To: design
Subject: kick-off, six-place swinging-bucket rotor

Virus and lipoprotein labs band small particles in density gradients, and they want more capacity from the floor ultracentrifuge they already own. We will offer them a swinging-bucket ultracentrifuge rotor for six tubes, with a bench stand. Plan on 500 a year.

**Tubes.** Thin-wall, open, round-bottomed, 25.3 mm across, 89 mm long, 38.5 mL. The liquid is up to 1.2 g/mL, filled to 3 mm under the rim. We need at least 155,000 g at the tube's bottom, at the drive's 32,000 rpm.

**Centrifuge.** The chamber is evacuated, 350 mm clear across, with 170 mm of headroom above the rotor's underside and a floor level with it. The drive carries 10 kg loaded. Its hub is 24 mm across and reaches 24 mm up into the rotor, with two drive pins on its end on a 14 mm circle. A photocell below needs 28 dark and 28 bright marks between 15 and 19 mm radius.

**Use.** Each sample stays at 1 bar while the chamber is under vacuum. Buckets swing freely to level, close by hand without a tool, and cannot be hung the wrong way round. Everything but the stand bears 121 °C for an hour, detergent and 70% ethanol; the stand is wiped. On the stand we want 25 mm free under the buckets, and no toppling at a 20 degree tilt.

**Strength.** Nothing goes past yield at top speed, and every set passes a proof spin 5% over.

**Cost.** Works cost under 5,000 euros a set.

**Making.** We have a general machine shop with sheet metal, welding, grinding, painting and assembly. Regular suppliers cover castings, forgings, plastics, rubber, springs, printed parts, plating and heat treatment.

The designer's answer:

**Where the tubes must sit**

At 32,000 rpm the rotor turns at 3,351 rad/s, so 155,000 g needs a radius of at least 135 mm. The chamber allows 175 mm. A level tube has its rim close to the pivot and its bottom 88.5 mm further out. At the minimum radius the pivots would sit at about 46 mm. The notches that lead the pivot pins down are 11 mm wide and stand 21 mm either side of each bucket's axis, so neighbouring ones would overlap by 1 mm. With the pivots at 63.5 mm, 16 mm of metal is left between them. The tube's bottom then runs at 152.5 mm, counting 0.5 mm that the bucket moves out at speed, which gives 174,600 g. I go no further out, because every load grows with radius.

The liquid weighs 46 g and its middle runs at about 110 mm, so it pulls 57 kN; the tube adds 3 kN. Its pressure is 102 MPa where the round bottom begins and 127 MPa at the end. A closed, full bucket comes to about 197 g with its centre of mass near 95 mm: 0.197 × 0.095 × 3,351² = 210 kN. Six of those, plus the body's own pull, are the load case that matters.

**Getting 210 kN off the pins**

The simplest layout hangs each bucket on two pins and lets them carry everything. That is 105 kN a pin. At 400 MPa in shear each would be 18 mm thick, and the metal between neighbouring grooves would fall from 17 to 4 mm. So the pins carry the bucket only while it swings. Once level, the bucket moves 0.5 mm outward and a cone under its collar lands on a conical seat in the body. The pins can then be 5 mm.

The cone lies 35 degrees off the plane across the bucket, so it centres itself. About 300 mm² of seat faces the load: 210,000 / 300 = 700 MPa on average. The seat has to be open below, because the collar's corner is 32 mm from the pivot and the seat begins at 25.7 mm. An open seat would let the bucket wedge itself down and out, so I have its crown ground 0.8 mm higher than its two horns, and the horns carry most. Their pressure is therefore above that average, and the stress calculation called for below must include it.

Something must hold the bucket off the seat while it swings and give way afterwards. Sliding pins on small coil springs would do it, at about 190 N each, but they trap dirt after a spill and upset the balance. I make the pins part of a slotted ring, the hanger. Four windows leave eight thin spans that bend. I estimate 960 N/mm. Pin play takes 0.1 mm of the travel, and the other 0.4 mm needs 384 N, which the bucket reaches at 32,000 × √(384 / 210,000), about 1,400 rpm. At top speed I estimate 1,800 N on each pin, from the bent spans and the ring's own pull.

**Metal for body and buckets**

A free ring at the 109.5 mm rim carries 600 MPa from its own pull in titanium and 1,060 MPa in steel. Steel would also bring the 7.3 kg body to about 13 kg, over the drive's limit. Aluminium 7075 yields near 500 MPa, below the seat pressure. An aluminium bucket would need a wall of about 4.6 mm, where titanium takes 1.95 mm, and that eats more than half of the 4 mm wide seat. So body, buckets and hangers are titanium grade 5, solution treated and aged to 1,050 MPa, which this alloy reaches only in sections up to about 25 mm thick.

The bucket's bore, 25.5 mm, backs the thin tube, and its mouth lies 2.3 mm under the tube's rim, above the liquid. At the start of the round bottom the bore sees about 720 MPa. The wall grows to 2.35 mm toward the collar, because the pull adds up that way.

**The body**

The pivots stand 102 mm above the underside, so the hanging buckets clear the chamber floor by 11 mm. Each bucket swings out through an arched slot, 31.8 mm wide for a 30.2 mm shank. The rim over the arch is about 15 mm deep, and the top face is at 147 mm.

Six lobed wells go right through. The inner lobe makes room for the cap's tab as it swings inward. Funnelled notches lead the pins into grooves that end on flat ledges. The pins span 52 mm and a well is 49.5 mm long, so a bucket turned the wrong way stays on top.

A bar big enough for this body weighs 24.5 kg. Forging a disc with a stem leaves out about 9 kg of titanium around the stem, and the cost target settles it. The forging is roughed out, wells, arches and seats included, so that the quench reaches them. Then it is aged, turned on both sides, milled, ground at the seats and painted black. That asks for lobes of 12.5 mm radius for a long cutter, grooves of a drill's size, and flanks that a 36 mm disc cutter can reach down a 42 mm well. The seat recess has a 3 mm radius at its root.

**Keeping one bar in**

The cap screws onto the bucket's neck, inside the hanger, by an M30 x 1 thread. A 28 x 1.5 O-ring sits in a groove below the thread, so the cap's thread never crosses it. The cap's plain bore leaves 1.2 mm for the 1.5 mm cord, a 20% squeeze, and the skirt stops on metal. At speed the cap presses itself on with about 10 kN. It is aluminium 7075, hollow to spare the seat, with a tab for the fingers. The ring is EPDM, for the autoclave.

Hanger and bucket are separate pieces. In one piece, thread and groove would lie in a gap about 2 mm wide inside the ring, and the whole length would come from bar over 52 mm across. Separate, the bucket is turned from bar just over 41 mm, and worn pins can be renewed. The hanger is pressed on, 0.08 mm tight. Buckets are only turned; hangers and caps are turned and then milled. Buckets and hangers are roughed out and bored before their heat treatment too, since their bars are thicker than 25 mm.

**Hub, photocell and bench**

The drive hole fits the 24 mm hub. Two bought 4 x 16 dowels are pressed in above it and meet the hub's pins. The photocell's marks go on a laser-cut aluminium disk glued into a recess under the foot.

The stand is a hollow ABS moulding with a post that enters the drive hole. It holds the foot 39 mm up, and its low plate leaves 29 mm under the buckets. O-rings, dowels and tubes are bought.

**Putting it together**

The dowels are pressed in, the disk is glued on, and the body goes onto the stand. Each bucket gets its O-ring over the neck first, then its hanger. Tube and cap follow, and the bucket is lowered until its pins rest. Pins, cones and cap threads get anti-seize grease. Closed buckets are matched within 0.05 g.

**Check against the brief**

The model that follows doesn't yet have the lower stress peaks called for below. They and the limit on runs, which is still to be worked out, hold up release, as do the tolerances, tests and quotes still open below.

- Six tubes, 155,000 g: met, 174,600 g.
- Chamber 350 mm across: met; the seated buckets sweep 310 mm.
- Headroom 170 mm and the floor: met, 147 mm and 11 mm clear.
- Drive load 10 kg: met, 8.5 kg.
- Hub and photocell marks: met by nominal size, with a hole 24 mm across and 24 mm deep, drive pins on a 14 mm circle, and 28 marks and 28 gaps from 15 to 19 mm radius. The hole's clearance must still be set from the hub's tolerance. If the drive pins land end to end, the rotor has to be turned a little to drop home. The marks are pockets in bare aluminium in the model and must be blackened; how dark they then read is to be tested.
- One bar against vacuum: to be tested.
- Free swing: to be tested. The tightest pass of collar and seat is about 0.2 mm by estimate, less with pin play. Before release the tolerances must be added up, and the gap to the seat widened if they use it up.
- Wrong way round: met with the bucket upright, the pins are 2.5 mm too long. With the bucket tilted it isn't shown: by estimate they are still 1 mm too long, which has to be worked out with tolerances and tried.
- Closing by hand: to be tested. Tubes do need forceps, since their rims sit inside the hanger.
- 121 °C and washing: to be tested; the materials are chosen for it.
- Stand: met, 29 mm free. With the centre of mass under 110 mm above the foot, it topples at 27 degrees. From about 12 degrees on, the post keeps the rotor from rocking off the stand.
- Nothing past yield: missed. I estimate local peaks of 1,100 to 1,290 MPa at the arch crowns, seat roots and ledge corners, 1,200 at the bucket's collar and shank root, and 1,100 to 1,300 in the hanger. They are small zones that should set once in the proof spin, but the brief allows none. These places must be reshaped until a stress calculation puts every peak under the yield that the test pieces show, within the 1.5 kg that the drive has left. Fatigue life is not worked out, and a tired body or bucket can burst. It must be calculated and proven by repeated spins in an armoured chamber, to set the number of runs after which a set is scrapped.
- Proof spin at 33,600 rpm: to be tested, but only after the reshaped parts have been calculated for its loads, which are 1.05² or 10% higher.
- Cost: not costed. Quotes for 500 sets a year have to be added up against the 5,000 euros before release. The forging, the separate hanger, the aluminium caps and the standard bought parts serve it.

Ageing, balancing and proof spinning are bought in, and each forging gets a test piece, since so thick a core may fall short of 1,050 MPa. Until a set has passed, it is not released for 32,000 rpm. In annealed metal, at 830 MPa, I would hold it to about 20,000 rpm.

design.py (build123d, millimetres) builds the pieces and their assembly, and ends with product, the parts list, where each made piece names the folder of its shop programs. Its other words: bodies: what moves as one, the first standing still; joins: how the copies of a body hold; joints: a tree, each at 0 in the pose drawn; after: joints that move first; holds_by: the pair that keeps a setting, or hand, or load; stops: copies that meet at the end of a range; order: each copy with the way it comes from, and how far; show: about six seconds of the product at work; comes_out: pulls right out; prop: only held or worked on; yearly: how many are made in a year; spec: the ratings, loads, sizes and flows of such a product; turn: leaves its place by turning.

FILE: design.py
"""Top-loading swinging-bucket ultracentrifuge rotor, 6 x 38.5 mL, on its bench stand."""
from math import cos, radians, sin, tan

from build123d import *


PLACES = 6
R_MAX, RPM, RCF = 152.5, 32000, 175000
SEAT_LOAD = 210000  # newtons on each seat at top speed: bucket, hanger and cap, and 60,000 of tube and liquid at 1.2 g/mL
LIQUID_BAR = 1020  # at top speed, where the bucket's round bottom begins
SPRING_LOAD = 930  # newtons in the hanger's spans at top speed, bent 0.97
TUBE_D, TUBE_L, TUBE_WALL = 25.3, 89, 0.4  # 1 x 3.5 inch thin-wall tube, 38.5 mL

# Rotor body, from z = 0 under its foot
FOOT_R, FOOT_H = 33, 6.5
STEM_R, STEM_LOW, STEM_HIGH, STEM_FILLET = 25.5, 11, 56.5, 2.5
UNDERSIDE = [(33.5, 61), (62, 66.5), (102.5, 82.5)]
RIM_R, RIM_LOW, RIM_HIGH = 109.5, 91, 133.5
BROW_R, BROW_Z = 92, 143.5
TOP_R, HEIGHT = 63, 147
DISH_R, DISH_DEPTH = 24, 0.8
SCALLOP_R, SCALLOP_AT, SCALLOP_Z, SCALLOP_FILLET = 40, 136, 101.5, 1.5
PIVOT_R, PIVOT_Z = 63.5, 102
WELL_R, LOBE_R = 21, 12.5
LOBES = [(56, 8.5), (47.5, 0), (56, -8.5)]  # room for the hanger and the cap's tab as they swing
NOTCH_D, NOTCH_Y, NOTCH_Z = 11, 21, 112  # wide notches lead the pins down, and a funnel at their foot into the grooves
MOUTH_D, MOUTH_Y, FUNNEL_ANGLE = 14, 18.3, 60
GROOVE_D, GROOVE_Y = 5.25, 23.8  # drilled from above, so the ledge is flat and not round
GROOVE_W, FLANK_R, FLANK_Y, FLANK_Z = 5.2, 18, 7, 108.8  # a disc cutter opens each groove to its well, and leaves flat flanks to carry the pin
ARCH_R, ARCH_CHAMFER, FLARE_R, FLARE_DOWN, FLARE_FILLET = 15.9, 1.2, 20.5, 16.5, 8.5
RECESS_X, RECESS_HALF, RECESS_TOP = 70, 23.2, 22  # wide enough for a full radius at the root of the seat
RECESS_CORNER, RECESS_FILLET = 18.5, 3  # a flat crown spreads the bridge's hoop stress
SEAT_R, SEAT_ANGLE, POCKET_R, POCKET_FILLET = 20.3, 35, 21.3, 2
SEAT_GAP = 0.5  # a level bucket's way to its seat: 0.1 of play at the pins, 0.4 in the hanger's spans
SEAT_OVAL = 0.8  # the seat's crown is ground that much higher than its horns, so it doesn't wedge the bucket out of the open side

# Drive hole, to the centrifuge maker's own hub
HUB_R, HUB_DEPTH = 12, 24
HUB_MOUTH_R, HUB_LEAD = 13.5, 6
HUB_RELIEF_R, HUB_RELIEF_LOW, HUB_RELIEF_HIGH = 13, 17.5, 22.5
CROWN_R, CROWN_DEPTH = 11.5, 32
DOWEL_D, DOWEL_L, DOWEL_AT, DOWEL_IN = 4, 16, 7, 8  # ISO 2338 drive pins, which meet the hub's pins
DOWEL_PRESS, DOWEL_LEAD = 0.02, 0.4  # they are pressed down to the floors of their holes
DISK_RECESS_R, DISK_RECESS = 20, 0.9
DISK_R, DISK_BORE_R, DISK_T = 19.8, 14, 0.5
SECTORS, SECTOR_IN, SECTOR_OUT, SECTOR_DEPTH = 28, 15, 19, 0.3

# Bucket, from z = 0 at its pivot
COLLAR_R, COLLAR_TOP, COLLAR_LOW, COLLAR_EDGE = 20.6, -12.5, -25, 0.7  # solid, since the seat pinches it from two sides
SHANK_R, SHANK_FILLET = 15.1, 2.5
TIP_R, TIP_Z = 14.7, -91
BORE_R, LEAD, LEAD_L = 12.75, 0.5, 1  # takes the 1 x 3.5 inch tube, and backs its wall as high as it is filled
SPIGOT_R, SPIGOT_TOP, SPIGOT_PRESS, CHAMFER = 17.25, -9, 0.08, 0.3  # takes the hanger, and stops the cap
ORING_BORE, ORING_CORD = 28, 1.5  # captive in a groove of the neck, and squeezed 20% by the cap's plain bore
LAND_R, GLAND_R, GLAND_LOW, GLAND_W = 15.3, 14.2, -8, 2.1
THREAD_D, THREAD_PITCH, THREAD_LOW, THREAD_TOP, THREAD_LEAD = 30, 1, -5, -1.8, 0.6  # M30 x 1 on the neck

# Hanger, in the bucket's heights
RING_R, RING_HALF, PAD_Y, WAIST_Z = 19.5, 5, 19.2, -10
SLOT_W, POST_HALF = 2.5, 3.5
SPAN_LOW, SPAN_HIGH = 2.2, 1  # four windows leave eight spans, a spring of 960 N/mm that seats at 1,400 rpm
WINDOW_X, WINDOW_Y = 3.7, 6
NOSE_R, NOSE_ANGLE, NOSE_BLEND = 2.6, 25, 8  # the windows narrow toward the pins, so the spans are thickest at their roots
PIN_D, PIN_ROUND, PIN_FILLET = 5, 2, 0.5
PIN_END = 26  # the pins span 2.5 more than the well is long, so the bucket goes down only in the grooves

# Cap, in the bucket's heights
CAP_R, CAP_BORE_R, CAP_CEILING, CAP_ROOF, CAP_CHAMFER = 16.7, 15.4, 1.4, 4, 1
BOSS_R, BOSS_TOP, HOLLOW_R, HOLLOW_TOP = 10.8, 12.5, 9, 10.5  # hollow, to spare the seat
TAB_T, TAB_TOP, TAB_FILLET = 3.7, 28, 1

# Stand
STAND_R, STAND_EDGE_Z, STAND_EDGE_FILLET = 76, 18, 5
NECK_R, NECK_LOW, NECK_FILLET, NECK_EDGE, STAND_H = 28, 27, 8, 4, 39
POST_R, POST_H, POST_FILLET, POST_ROOT = 11.9, 21, 2, 1  # enters the drive hole and ends under its pins
WALL, DRAFT, SMALL_DRAFT = 3, 2, 0.6
RIBS, RIB_T, RIB_IN, RIB_LOW, RIB_FILLET = 6, 1.4, 15, 8, 0.75

ANGLES = [k * 360 / PLACES for k in range(PLACES)]
LEDGE_Z, SEAT_Z = PIVOT_Z - PIN_D / 2, PIVOT_Z + SEAT_OVAL / 2
FLARE = FLARE_R - ARCH_R
FUNNEL_SLOPE, SEAT_SLOPE = tan(radians(FUNNEL_ANGLE / 2)), tan(radians(SEAT_ANGLE))
FUNNEL_DEPTH, MOUTH_DEPTH = NOTCH_D / 2 / FUNNEL_SLOPE, MOUTH_D / 2 / FUNNEL_SLOPE
SEAT_X = PIVOT_R + SEAT_GAP - COLLAR_LOW + (COLLAR_R - SEAT_R) * SEAT_SLOPE
GLAND_TOP = GLAND_LOW + GLAND_W
SHANK_Z = COLLAR_LOW - (COLLAR_R - SHANK_R) * SEAT_SLOPE
BOTTOM_Z = PIVOT_R + SEAT_GAP - R_MAX
WINDOW_W, WINDOW_Z = 2 * RING_HALF - SPAN_LOW - SPAN_HIGH, (SPAN_LOW - SPAN_HIGH) / 2
NOSE_X = WINDOW_X + NOSE_R - NOSE_R / sin(radians(NOSE_ANGLE))
NOSE_END = NOSE_X + WINDOW_W / 2 / tan(radians(NOSE_ANGLE))
ON_FLOOR = (Align.CENTER, Align.CENTER, Align.MIN)

ROTOR_OUTLINE = [(FOOT_R, 0), (FOOT_R, FOOT_H), (STEM_R, STEM_LOW), (STEM_R, STEM_HIGH), *UNDERSIDE,
                 (RIM_R, RIM_LOW), (RIM_R, RIM_HIGH), (BROW_R, BROW_Z), (TOP_R, HEIGHT)]
DRIVE_HOLE = [(0, CROWN_DEPTH), (CROWN_R, CROWN_DEPTH), (CROWN_R, HUB_DEPTH), (HUB_R, HUB_DEPTH), (HUB_R, HUB_RELIEF_HIGH),
              (HUB_RELIEF_R, HUB_RELIEF_HIGH), (HUB_RELIEF_R, HUB_RELIEF_LOW), (HUB_R, HUB_RELIEF_LOW), (HUB_R, HUB_LEAD),
              (HUB_MOUTH_R, DISK_RECESS), (DISK_RECESS_R, DISK_RECESS), (DISK_RECESS_R, 0)]
SEAT = [(POCKET_R, SEAT_X - RECESS_FILLET), *[(r, SEAT_X + (SEAT_R - r) * SEAT_SLOPE) for r in (POCKET_R, SHANK_R)]]
NECK = [(SPIGOT_R + SPIGOT_PRESS / 2, COLLAR_TOP), (SPIGOT_R + SPIGOT_PRESS / 2, SPIGOT_TOP - 2 * CHAMFER), (SPIGOT_R - CHAMFER, SPIGOT_TOP),
        (LAND_R, SPIGOT_TOP), (LAND_R, GLAND_LOW), (GLAND_R, GLAND_LOW), (GLAND_R, GLAND_TOP), (THREAD_D / 2, GLAND_TOP),
        (THREAD_D / 2, THREAD_TOP - THREAD_LEAD), (THREAD_D / 2 - THREAD_LEAD, THREAD_TOP)]


def corner(sketch, r, z):
    return sketch.vertices().sort_by_distance((r, z))[0]


def facing_out(radius):
    """A plane across the middle of each seat, at that radius."""
    return [Plane(Rot(0, 0, a) * Plane.YZ.location * Pos(0, SEAT_Z, radius)) for a in ANGLES]


def make_rotor():
    with BuildPart() as seat:  # the cone that carries a collar at speed
        with BuildSketch(Plane.XZ) as section:
            Polygon((0, SEAT[0][1]), *SEAT, (0, SEAT[-1][1]), align=None)
            fillet(corner(section, *SEAT[1]), POCKET_FILLET)
        revolve()
    with BuildPart() as recess:  # room for a collar behind each arch
        with BuildSketch(Plane.XY.offset(RECESS_X)):
            with Locations((0, RECESS_TOP - SEAT_Z / 2)):
                RectangleRounded(2 * RECESS_HALF, SEAT_Z, RECESS_CORNER)
        extrude(amount=SEAT_X - RECESS_X)
        fillet(recess.edges().filter_by(Plane.XY), RECESS_FILLET)
    with BuildPart() as rotor:
        with BuildSketch(Plane.XZ) as section:
            Polygon(*DRIVE_HOLE, *ROTOR_OUTLINE, (DISH_R, HEIGHT), (DISH_R, HEIGHT - DISH_DEPTH), (0, HEIGHT - DISH_DEPTH), align=None)
            fillet([corner(section, STEM_R, z) for z in (STEM_LOW, STEM_HIGH)], STEM_FILLET)
        revolve()
        with BuildSketch(*facing_out(SEAT_X - RECESS_FILLET)) as arch:  # arched slots, flared below
            with BuildLine():
                Polyline((ARCH_R, 0), (ARCH_R, -FLARE_DOWN), (FLARE_R, -FLARE_DOWN - FLARE), (FLARE_R, -SEAT_Z),
                         (-FLARE_R, -SEAT_Z), (-FLARE_R, -FLARE_DOWN - FLARE), (-ARCH_R, -FLARE_DOWN), (-ARCH_R, 0))
                ThreePointArc((-ARCH_R, 0), (0, ARCH_R), (ARCH_R, 0))
            make_face()
            fillet([corner(arch, s * FLARE_R, -FLARE_DOWN - FLARE) for s in (1, -1)], FLARE_FILLET)
        extrude(amount=RIM_R, mode=Mode.SUBTRACT)
        rim = max(rotor.faces().filter_by(GeomType.CYLINDER), key=lambda face: face.area)
        chamfer([e for e in rim.edges() if RIM_LOW + 1 < e.center().Z < SEAT_Z + ARCH_R + 1], ARCH_CHAMFER)
        with Locations(*facing_out(0)):
            add(recess.part, mode=Mode.SUBTRACT)
            with Locations((0, SEAT_OVAL / 2), (0, -SEAT_OVAL / 2)):
                add(seat.part, mode=Mode.SUBTRACT)
        with BuildSketch(*facing_out(PIVOT_R)):  # the collars' way from the wells to the recesses
            with Locations((0, -SEAT_Z / 2)):
                SlotCenterToCenter(SEAT_Z, 2 * WELL_R, rotation=90)
        extrude(amount=RECESS_X + RECESS_FILLET - PIVOT_R, mode=Mode.SUBTRACT)
        with BuildSketch():  # lobed wells
            with PolarLocations(0, PLACES):
                with Locations((PIVOT_R, 0)):
                    Circle(WELL_R)
                with Locations(*LOBES):
                    Circle(LOBE_R)
        extrude(amount=HEIGHT, mode=Mode.SUBTRACT)
        with BuildSketch(Plane.XY.offset(LEDGE_Z)):  # pin grooves, down to their ledges
            with PolarLocations(PIVOT_R, PLACES), Locations((0, GROOVE_Y), (0, -GROOVE_Y)):
                Circle(GROOVE_D / 2)
        extrude(amount=NOTCH_Z - LEDGE_Z, mode=Mode.SUBTRACT)
        with BuildSketch(*facing_out(PIVOT_R)):  # their flanks
            with Locations(*[(s * FLANK_Y, FLANK_Z - SEAT_Z) for s in (1, -1)]):
                Circle(FLANK_R)
        extrude(amount=GROOVE_W / 2, both=True, mode=Mode.SUBTRACT)
        with PolarLocations(PIVOT_R, PLACES):  # notches over them, with a funnel at the foot and at the mouth
            with Locations(*[(0, s * NOTCH_Y, NOTCH_Z) for s in (1, -1)]):
                Cylinder(NOTCH_D / 2, HEIGHT, align=ON_FLOOR, mode=Mode.SUBTRACT)
                Cone(NOTCH_D / 2, 0, FUNNEL_DEPTH, rotation=(180, 0, 0), align=ON_FLOOR, mode=Mode.SUBTRACT)
            with Locations(*[(0, s * MOUTH_Y, HEIGHT - MOUTH_DEPTH) for s in (1, -1)]):
                Cone(0, MOUTH_D, 2 * MOUTH_DEPTH, align=ON_FLOOR, mode=Mode.SUBTRACT)
        with BuildSketch(Plane.XY.offset(SCALLOP_Z)):  # scallops
            with PolarLocations(SCALLOP_AT, PLACES, start_angle=180 / PLACES):
                Circle(SCALLOP_R)
        scallops = extrude(amount=HEIGHT, mode=Mode.PRIVATE)
        add(scallops.fillet(SCALLOP_FILLET, scallops.edges().group_by(Axis.Z)[0]), mode=Mode.SUBTRACT)
        with Locations(*[(s * DOWEL_AT, 0, CROWN_DEPTH) for s in (1, -1)]):  # countersunk seats of the drive pins
            Cylinder((DOWEL_D - DOWEL_PRESS) / 2, DOWEL_IN, align=ON_FLOOR, mode=Mode.SUBTRACT)
            Cone(DOWEL_D / 2 + DOWEL_LEAD, 0, DOWEL_D / 2 + DOWEL_LEAD, align=ON_FLOOR, mode=Mode.SUBTRACT)
    return rotor.part


def make_bucket():
    with BuildPart() as bucket:
        with BuildSketch(Plane.XZ) as section:
            with BuildLine():
                Polyline((TIP_R, TIP_Z + TIP_R), (SHANK_R, SHANK_Z), (COLLAR_R, COLLAR_LOW), (COLLAR_R, COLLAR_TOP), *NECK,
                         (BORE_R + LEAD, THREAD_TOP), (BORE_R, THREAD_TOP - LEAD_L), (BORE_R, BOTTOM_Z + BORE_R))
                RadiusArc((BORE_R, BOTTOM_Z + BORE_R), (0, BOTTOM_Z), BORE_R)
                Line((0, BOTTOM_Z), (0, TIP_Z))
                RadiusArc((0, TIP_Z), (TIP_R, TIP_Z + TIP_R), -TIP_R)
            make_face()
            fillet(corner(section, SHANK_R, SHANK_Z), SHANK_FILLET)
            fillet(corner(section, COLLAR_R, COLLAR_LOW), COLLAR_EDGE)
        revolve()
    return bucket.part


def make_hanger():
    with BuildPart() as windows:
        with BuildSketch(Plane.XZ) as nose:
            low, high = SPAN_LOW - RING_HALF, RING_HALF - SPAN_HIGH
            Polygon((NOSE_X, WINDOW_Z), (NOSE_END, low), (COLLAR_R, low), (COLLAR_R, high), (NOSE_END, high), align=None)
            fillet(corner(nose, NOSE_X, WINDOW_Z), NOSE_R)
            fillet([corner(nose, NOSE_END, z) for z in (low, high)], NOSE_BLEND)
        extrude(amount=-COLLAR_R)
        with BuildSketch(Plane.YZ):
            with Locations((WINDOW_Y + RING_R, WINDOW_Z)):
                SlotOverall(2 * RING_R, WINDOW_W)
        extrude(amount=COLLAR_R, mode=Mode.INTERSECT)
        mirror(about=Plane.XZ)
        mirror(about=Plane.YZ)
    with BuildPart() as hanger:
        with BuildSketch(Plane.XZ) as section:
            Polygon((SPIGOT_R, COLLAR_TOP), (COLLAR_R, COLLAR_TOP), (RING_R, WAIST_Z), (RING_R, RING_HALF), (SPIGOT_R, RING_HALF), align=None)
            chamfer([corner(section, SPIGOT_R, z) for z in (COLLAR_TOP, RING_HALF)], CHAMFER)
        revolve()
        with BuildSketch(Plane.YZ):  # two slots free the ring but for two posts
            with Locations(*[(s * (POST_HALF + RING_R), -RING_HALF - SLOT_W / 2) for s in (1, -1)]):
                SlotOverall(2 * RING_R, SLOT_W)
        extrude(amount=COLLAR_R, both=True, mode=Mode.SUBTRACT)
        add(windows.part, mode=Mode.SUBTRACT)
        with Locations(*[(0, s * (PAD_Y + 1), 0) for s in (1, -1)]):  # two flats, and a pivot pin on each
            Box(RING_R, 2, 2 * RING_HALF + SLOT_W, mode=Mode.SUBTRACT)
        with BuildSketch(Plane.XZ.offset(PAD_Y), Plane.ZX.offset(PAD_Y)):
            Circle(PIN_D / 2)
        extrude(amount=PIN_END - PAD_Y)
        fillet([e for e in hanger.edges() if abs(e.center().Y) > PIN_END - 0.1], PIN_ROUND)
        fillet(hanger.edges().filter_by(GeomType.CIRCLE).filter_by(lambda e: abs(e.arc_center.Y) == PAD_Y and e.is_closed), PIN_FILLET)
    return hanger.part


def make_cap():
    with BuildPart() as cap:
        with BuildSketch(Plane.XZ) as section:
            with BuildLine():
                Polyline((0, TAB_TOP), (0, HOLLOW_TOP), (HOLLOW_R, HOLLOW_TOP), (HOLLOW_R, CAP_CEILING), (CAP_BORE_R, CAP_CEILING),
                         (CAP_BORE_R, THREAD_TOP), (THREAD_D / 2, THREAD_TOP), (THREAD_D / 2, THREAD_LOW), (CAP_BORE_R, THREAD_LOW - CAP_BORE_R + THREAD_D / 2),
                         (CAP_BORE_R, SPIGOT_TOP + LEAD_L), (CAP_BORE_R + LEAD, SPIGOT_TOP), (CAP_R, SPIGOT_TOP),
                         (CAP_R, CAP_ROOF), (BOSS_R, CAP_ROOF), (BOSS_R, TAB_TOP - BOSS_R))
                RadiusArc((BOSS_R, TAB_TOP - BOSS_R), (0, TAB_TOP), -BOSS_R)
            make_face()
            chamfer(corner(section, CAP_R, CAP_ROOF), CAP_CHAMFER)
        revolve()
        with BuildSketch(Plane.XZ):  # two flats leave the grip tab
            with Locations(*[(s * (TAB_T / 2 + BOSS_R), BOSS_TOP + TAB_TOP / 2) for s in (1, -1)]):
                RectangleRounded(2 * BOSS_R, TAB_TOP, TAB_FILLET)
        extrude(amount=CAP_R, both=True, mode=Mode.SUBTRACT)
    return cap.part


def make_overspeed_disk():
    with BuildPart() as disk:
        with BuildSketch():
            Circle(DISK_R)
            Circle(DISK_BORE_R, mode=Mode.SUBTRACT)
        extrude(amount=DISK_T)
        with BuildSketch(Plane.XY.offset(DISK_T)):
            spread = tan(radians(90 / SECTORS))
            with PolarLocations(0, SECTORS):
                Polygon((SECTOR_IN, -SECTOR_IN * spread), (SECTOR_OUT, -SECTOR_OUT * spread),
                        (SECTOR_OUT, SECTOR_OUT * spread), (SECTOR_IN, SECTOR_IN * spread), align=None)
        extrude(amount=-SECTOR_DEPTH, mode=Mode.SUBTRACT)
    return disk.part


def stand_body(inset):
    """The stand's outside, or with an inset of one wall the room under it."""
    lean, top = tan(radians(DRAFT)), STAND_H + POST_H - inset
    edge = (STAND_R - inset - STAND_EDGE_Z * lean, STAND_EDGE_Z - inset)
    neck = (NECK_R - inset + (STAND_H - NECK_LOW) * lean, NECK_LOW - inset)
    seat, root = (NECK_R - inset, STAND_H - inset), (POST_R - inset, STAND_H - inset)
    tip = (POST_R - inset - POST_H * tan(radians(SMALL_DRAFT)), top)
    with BuildPart() as body:
        with BuildSketch(Plane.XZ) as section:
            Polygon((0, 0), (STAND_R - inset, 0), edge, neck, seat, root, tip, (0, top), align=None)
            for point, radius in ((edge, STAND_EDGE_FILLET - inset), (neck, NECK_FILLET + inset), (seat, NECK_EDGE - inset),
                                  (root, POST_ROOT + inset), (tip, POST_FILLET)):
                fillet(corner(section, *point), radius)
        revolve()
    return body.part


def make_stand():
    outside, inside = stand_body(0), stand_body(WALL)
    with BuildPart() as room:
        add(inside)
        with BuildSketch(Plane.XY.offset(RIB_LOW)):
            with PolarLocations(RIB_IN + STAND_R / 2, RIBS, start_angle=180 / RIBS):
                SlotOverall(STAND_R, RIB_T)
        extrude(amount=STAND_H, taper=-SMALL_DRAFT, mode=Mode.SUBTRACT)
        ceiling = room.faces().filter_by(Plane.XY).sort_by_distance((0, 0, STAND_H - WALL))[0]
        fillet(ceiling.edges().filter_by(GeomType.LINE), RIB_FILLET)
    with BuildPart() as stand:
        add(outside)
        add(room.part, mode=Mode.SUBTRACT)
    return stand.part


def make_drive_pin():
    with BuildPart() as pin:
        Cylinder(DOWEL_D / 2, DOWEL_L, align=ON_FLOOR)
        chamfer(pin.edges().filter_by(GeomType.CIRCLE), DOWEL_D / 10)
    return pin.part


def make_o_ring():
    with BuildPart() as ring:
        Torus((ORING_BORE + ORING_CORD) / 2, ORING_CORD / 2)
    return ring.part


def make_tube():
    r = TUBE_D / 2
    with BuildPart() as tube:
        with BuildSketch(Plane.XZ):
            with BuildLine():
                Polyline((r, r), (r, TUBE_L), (r - TUBE_WALL, TUBE_L), (r - TUBE_WALL, r))
                RadiusArc((r - TUBE_WALL, r), (0, TUBE_WALL), r - TUBE_WALL)
                Line((0, TUBE_WALL), (0, 0))
                RadiusArc((0, 0), (r, r), -r)
            make_face()
        revolve()
    return tube.part


def at(k, z=0):
    """A point on the axis of hanging bucket k, z above its pivot."""
    a = radians(ANGLES[k - 1])
    return [PIVOT_R * cos(a), PIVOT_R * sin(a), STAND_H + PIVOT_Z + z]


def along_pins(k):
    a = radians(ANGLES[k - 1])
    return [sin(a), -cos(a), 0]


if __name__ == "__main__":
    bucket, hanger, cap, o_ring, tube, drive_pin = make_bucket(), make_hanger(), make_cap(), make_o_ring(), make_tube(), make_drive_pin()
    pivots = [Rot(0, 0, a) * Pos(PIVOT_R, 0, STAND_H + PIVOT_Z) for a in ANGLES]
    assembly = Compound(children=[
        Location() * make_stand(),  # Stand-1
        Location((0, 0, STAND_H)) * make_rotor(),  # Rotor-1
        *[Pos(s * DOWEL_AT, 0, STAND_H + CROWN_DEPTH + DOWEL_IN - DOWEL_L) * drive_pin for s in (1, -1)],  # Drive pin
        Location((0, 0, STAND_H + DISK_RECESS), (180, 0, 0)) * make_overspeed_disk(),  # Overspeed disk-1
        *[p * bucket for p in pivots],  # Bucket
        *[p * hanger for p in pivots],  # Hanger
        *[p * Pos(0, 0, BOTTOM_Z) * tube for p in pivots],  # Tube
        *[p * cap for p in pivots],  # Cap
        *[p * Pos(0, 0, GLAND_LOW + GLAND_W / 2) * o_ring for p in pivots],  # O-ring
    ])

NUMBERS = range(1, PLACES + 1)
UP, DOWN = [0, 0, 1], [0, 0, -1]
CAP_TURN = 360 * ((THREAD_TOP - THREAD_LOW) / THREAD_PITCH + 0.5)
SEAL_TURN = 360 * (GLAND_LOW + GLAND_W / 2 - SPIGOT_TOP) / THREAD_PITCH
LIFT, TUBE_LIFT, ROTOR_LIFT = HEIGHT - PIVOT_Z - TIP_Z, RING_HALF - BOTTOM_Z, POST_H + 5
TAB = at(1, TAB_TOP - BOSS_R / 2)
THREAD = {"d": THREAD_D, "pitch": THREAD_PITCH, "from": [0, 0, THREAD_LOW], "to": [0, 0, THREAD_TOP]}

product = {
    "name": "Swinging-bucket ultracentrifuge rotor, 6 x 38.5 mL",
    "yearly": 500,
    "pieces": {
        # Rotor, buckets and hangers are Ti-6Al-4V, solution treated and aged to a yield of 1,050 MPa; the shop names only the grade
        # The body is balanced to G2.5 on its underside, closed buckets are matched within 0.05 g, and the set is proof-spun at 33,600 rpm
        # Pins, seating cones and cap threads run in a film of anti-seize grease
        "Rotor": {"folder": "rotor", "material": "titanium grade 5", "finish": "black paint"},
        "Bucket": {"folder": "bucket", "material": "titanium grade 5", "finish": "titanium", "threads": [{"male": True, **THREAD}]},
        "Hanger": {"folder": "hanger", "material": "titanium grade 5", "finish": "titanium"},
        "Cap": {"folder": "cap", "material": "aluminium 7075-T6", "finish": "black anodised aluminium", "threads": [{"male": False, **THREAD}]},
        "Overspeed disk": {"folder": "overspeed_disk", "material": "aluminium 1050-H14", "finish": "aluminium"},
        "Stand": {"folder": "stand", "material": "ABS", "finish": "#d8201c plastic"},
        "Drive pin": {"bought": f"ISO2338 {DOWEL_D}x{DOWEL_L}", "material": "stainless steel 304"},
        "O-ring": {"bought": f"ORING {ORING_BORE}x{ORING_CORD}", "material": "rubber EPDM"},
        "Tube": {"bought": "thin-wall ultracentrifuge tube 25 x 89, 38.5 mL", "material": "PP medical", "finish": "clear", "grams": 2.5, "prop": True},
    },
    "bodies": {
        "stand": ["Stand-1"],
        "rotor": ["Rotor-1", "Drive pin-1", "Drive pin-2", "Overspeed disk-1"],
        **{f"bucket{k}": [f"Bucket-{k}", f"Hanger-{k}", f"O-ring-{k}"] for k in NUMBERS},
        **{f"cap{k}": [f"Cap-{k}"] for k in NUMBERS},
        **{f"tube{k}": [f"Tube-{k}"] for k in NUMBERS},
    },
    "joins": [["Drive pin-1", "Rotor-1", "press"], ["Drive pin-2", "Rotor-1", "press"], ["Overspeed disk-1", "Rotor-1", "glue"],
              *[[f"Hanger-{k}", f"Bucket-{k}", "press"] for k in NUMBERS]],
    "joints": [
        {"name": "rotor", "type": "turn-slide", "on": "stand", "moves": "rotor", "at": [0, 0, STAND_H], "axis": UP,
         "range": {"slide": [0, ROTOR_LIFT], "turn": [0, 720]}, "comes_out": True},
        # A bucket drops onto its ledges and swings level. Its last SEAT_GAP outward is the spring of the hanger's spans, without a joint
        *[{"name": f"bucket{k}", "type": "turn-slide", "on": "rotor", "moves": f"bucket{k}", "at": at(k), "axis": UP, "about": along_pins(k),
           "range": {"slide": [0, LIFT], "turn": [-6.5, 91.6]}, "comes_out": True, "holds_by": "load"} for k in NUMBERS],
        *[{"name": f"cap{k}", "type": "screw", "on": f"bucket{k}", "moves": f"cap{k}", "at": at(k, THREAD_TOP), "axis": UP, "pitch": THREAD_PITCH,
           "range": [0, CAP_TURN], "comes_out": True, "after": {f"bucket{k}.slide": LIFT}, "holds_by": [f"O-ring-{k}", f"Cap-{k}"]} for k in NUMBERS],
        *[{"name": f"tube{k}", "type": "slide", "on": f"bucket{k}", "moves": f"tube{k}", "at": at(k), "axis": UP,
           "range": [0, TUBE_LIFT], "comes_out": True, "after": {f"bucket{k}.slide": LIFT, f"cap{k}": CAP_TURN}} for k in NUMBERS],
    ],
    "stops": [{"joint": f"cap{k}", "at": 0, "between": [f"Cap-{k}", f"Bucket-{k}"]} for k in NUMBERS],
    "order": [
        {"put": ["Stand-1"]},
        {"group": "body", "steps": [{"put": ["Rotor-1"]}, {"put": ["Drive pin-1", "Drive pin-2"], "from": DOWN, "travel": 45},
                                    {"put": ["Overspeed disk-1"], "from": DOWN, "travel": 10}]},
        {"put": ["@body"], "from": UP, "travel": 30},
        *[step for k in NUMBERS for step in (
            {"group": f"loaded{k}", "steps": [
                {"put": [f"Bucket-{k}"]},
                {"put": [f"O-ring-{k}"], "from": UP, "travel": 10},
                {"put": [f"Hanger-{k}"], "from": UP, "travel": 15},
                {"put": [f"Tube-{k}"], "from": UP, "travel": 100},
                {"put": [f"Cap-{k}"], "from": UP, "travel": 20}]},
            {"put": [f"@loaded{k}"], "from": UP, "travel": LIFT + 5})],
    ],
    "show": [
        {"move": {"bucket6.slide": LIFT}, "seconds": 1}, {"move": {"bucket6.slide": 0}, "seconds": 1},
        {"move": {"rotor.turn": 180, **{f"bucket{k}.turn": 90 for k in NUMBERS}}, "seconds": 1.5},
        {"move": {"rotor.turn": 540}, "seconds": 1.5, "steady": True},
        {"move": {"rotor.turn": 720, **{f"bucket{k}.turn": 0 for k in NUMBERS}}, "seconds": 1.5},
    ],
    "spec": {
        "size": [2 * RIM_R, 2 * RIM_R, STAND_H + HEIGHT], "grams": 8500, "rpm": RPM, "rcf": RCF,
        "bar": 1,  # the air that a closed bucket keeps against the chamber's vacuum
        "wetted": ["Tube-1", "Bucket-1", "Cap-1", "O-ring-1"], "meets": ["water", "ethanol", "autoclave"], "range_c": [2, 121],
        # At top speed, in each of the six places alike: on the two sides of the seat, in the bucket, and through the hanger's spans.
        # The body's own pull (over 800 kN a place) follows from rpm; the cap's (10 kN) goes through the bucket's spigot and is part of SEAT_LOAD
        "loads": [*[{"on": "Rotor-1", "newtons": SEAT_LOAD / 2, "way": [1, 0, 0], "at": [SEAT_X + 2 * SEAT_SLOPE, s * (SEAT_R - 2), STAND_H + SEAT_Z]} for s in (1, -1)],
                  {"in": "Bucket-1", "bar": LIQUID_BAR}, {"on": "Bucket-1", "newtons": SPRING_LOAD, "way": DOWN, "at": at(1, BOTTOM_Z)}],
        "acts": [
            {"act": "tube into bucket", "joint": "tube1", "from": TUBE_LIFT, "to": 0, "grip": "Tube-1", "at": at(1, BOTTOM_Z + TUBE_L - 1), "hold": "Bucket-1",
             "by": [["Tube-1", "Bucket-1"], "back pressure"], "curve": [[TUBE_LIFT, -0.4], [70, -0.4], [10, 0.3], [0, 1]], "source": "worked"},
            {"act": "screw cap", "joint": "cap1", "from": CAP_TURN, "to": 0, "grip": "Cap-1", "at": TAB, "hold": "Bucket-1",
             "by": [["Cap-1", "Bucket-1"], ["O-ring-1", "Cap-1"], "grease"], "curve": [[CAP_TURN, 10], [SEAL_TURN, 20], [SEAL_TURN / 2, 250], [5, 250], [0, 800]], "source": "worked"},
            {"act": "lift", "joint": "rotor.slide", "from": 0, "to": ROTOR_LIFT, "grip": "Rotor-1", "at": [0, -UNDERSIDE[-1][0], STAND_H + UNDERSIDE[-1][1]], "hold": "Stand-1",
             "by": [["Rotor-1", "Stand-1"]], "curve": [[0, 0], [0.5, 83], [ROTOR_LIFT, 83]], "source": "worked"},
            {"act": "bucket hang", "joint": "bucket1.slide", "from": LIFT, "to": 0, "grip": "Cap-1", "at": TAB, "hold": "Rotor-1",
             "by": [["Hanger-1", "Rotor-1"]], "curve": [[LIFT, -1.5], [1, -1.5], [0, 0]], "source": "worked"},
            {"act": "rock the bucket to check its swing", "joint": "bucket1.turn", "from": 0, "to": 90, "grip": "Bucket-1", "at": at(1, TIP_Z + TIP_R), "hold": "Rotor-1",
             "by": [["Hanger-1", "Rotor-1"]], "curve": [[0, 0], [30, 0.2], [60, 0.35], [90, 0.4]], "source": "worked"},
            {"act": "lift the bucket out", "joint": "bucket1.slide", "from": 0, "to": LIFT, "grip": "Cap-1", "at": TAB, "hold": "Rotor-1",
             "by": [["Hanger-1", "Rotor-1"]], "curve": [[0, 0], [1, 1.5], [LIFT, 1.5]], "source": "worked"},
            {"act": "screw cap open", "joint": "cap1", "from": 0, "to": CAP_TURN, "grip": "Cap-1", "at": TAB, "hold": "Bucket-1",
             "by": [["Cap-1", "Bucket-1"], ["O-ring-1", "Cap-1"], "grease"], "curve": [[0, 600], [5, 250], [SEAL_TURN / 2, 250], [SEAL_TURN, 20], [CAP_TURN, 10]], "source": "worked"},
            # The tube's rim stands 2.3 out of the neck, inside the hanger, and is put in and taken out with forceps
            {"act": "tube from hole", "joint": "tube1", "from": 0, "to": TUBE_LIFT, "grip": "Tube-1", "at": at(1, BOTTOM_Z + TUBE_L - 1), "hold": "Bucket-1",
             "by": [["Tube-1", "Bucket-1"], "suction"], "curve": [[0, 0], [1, 2], [10, 1], [70, 0.5], [TUBE_LIFT, 0.5]], "source": "worked"},
        ],
    },
}
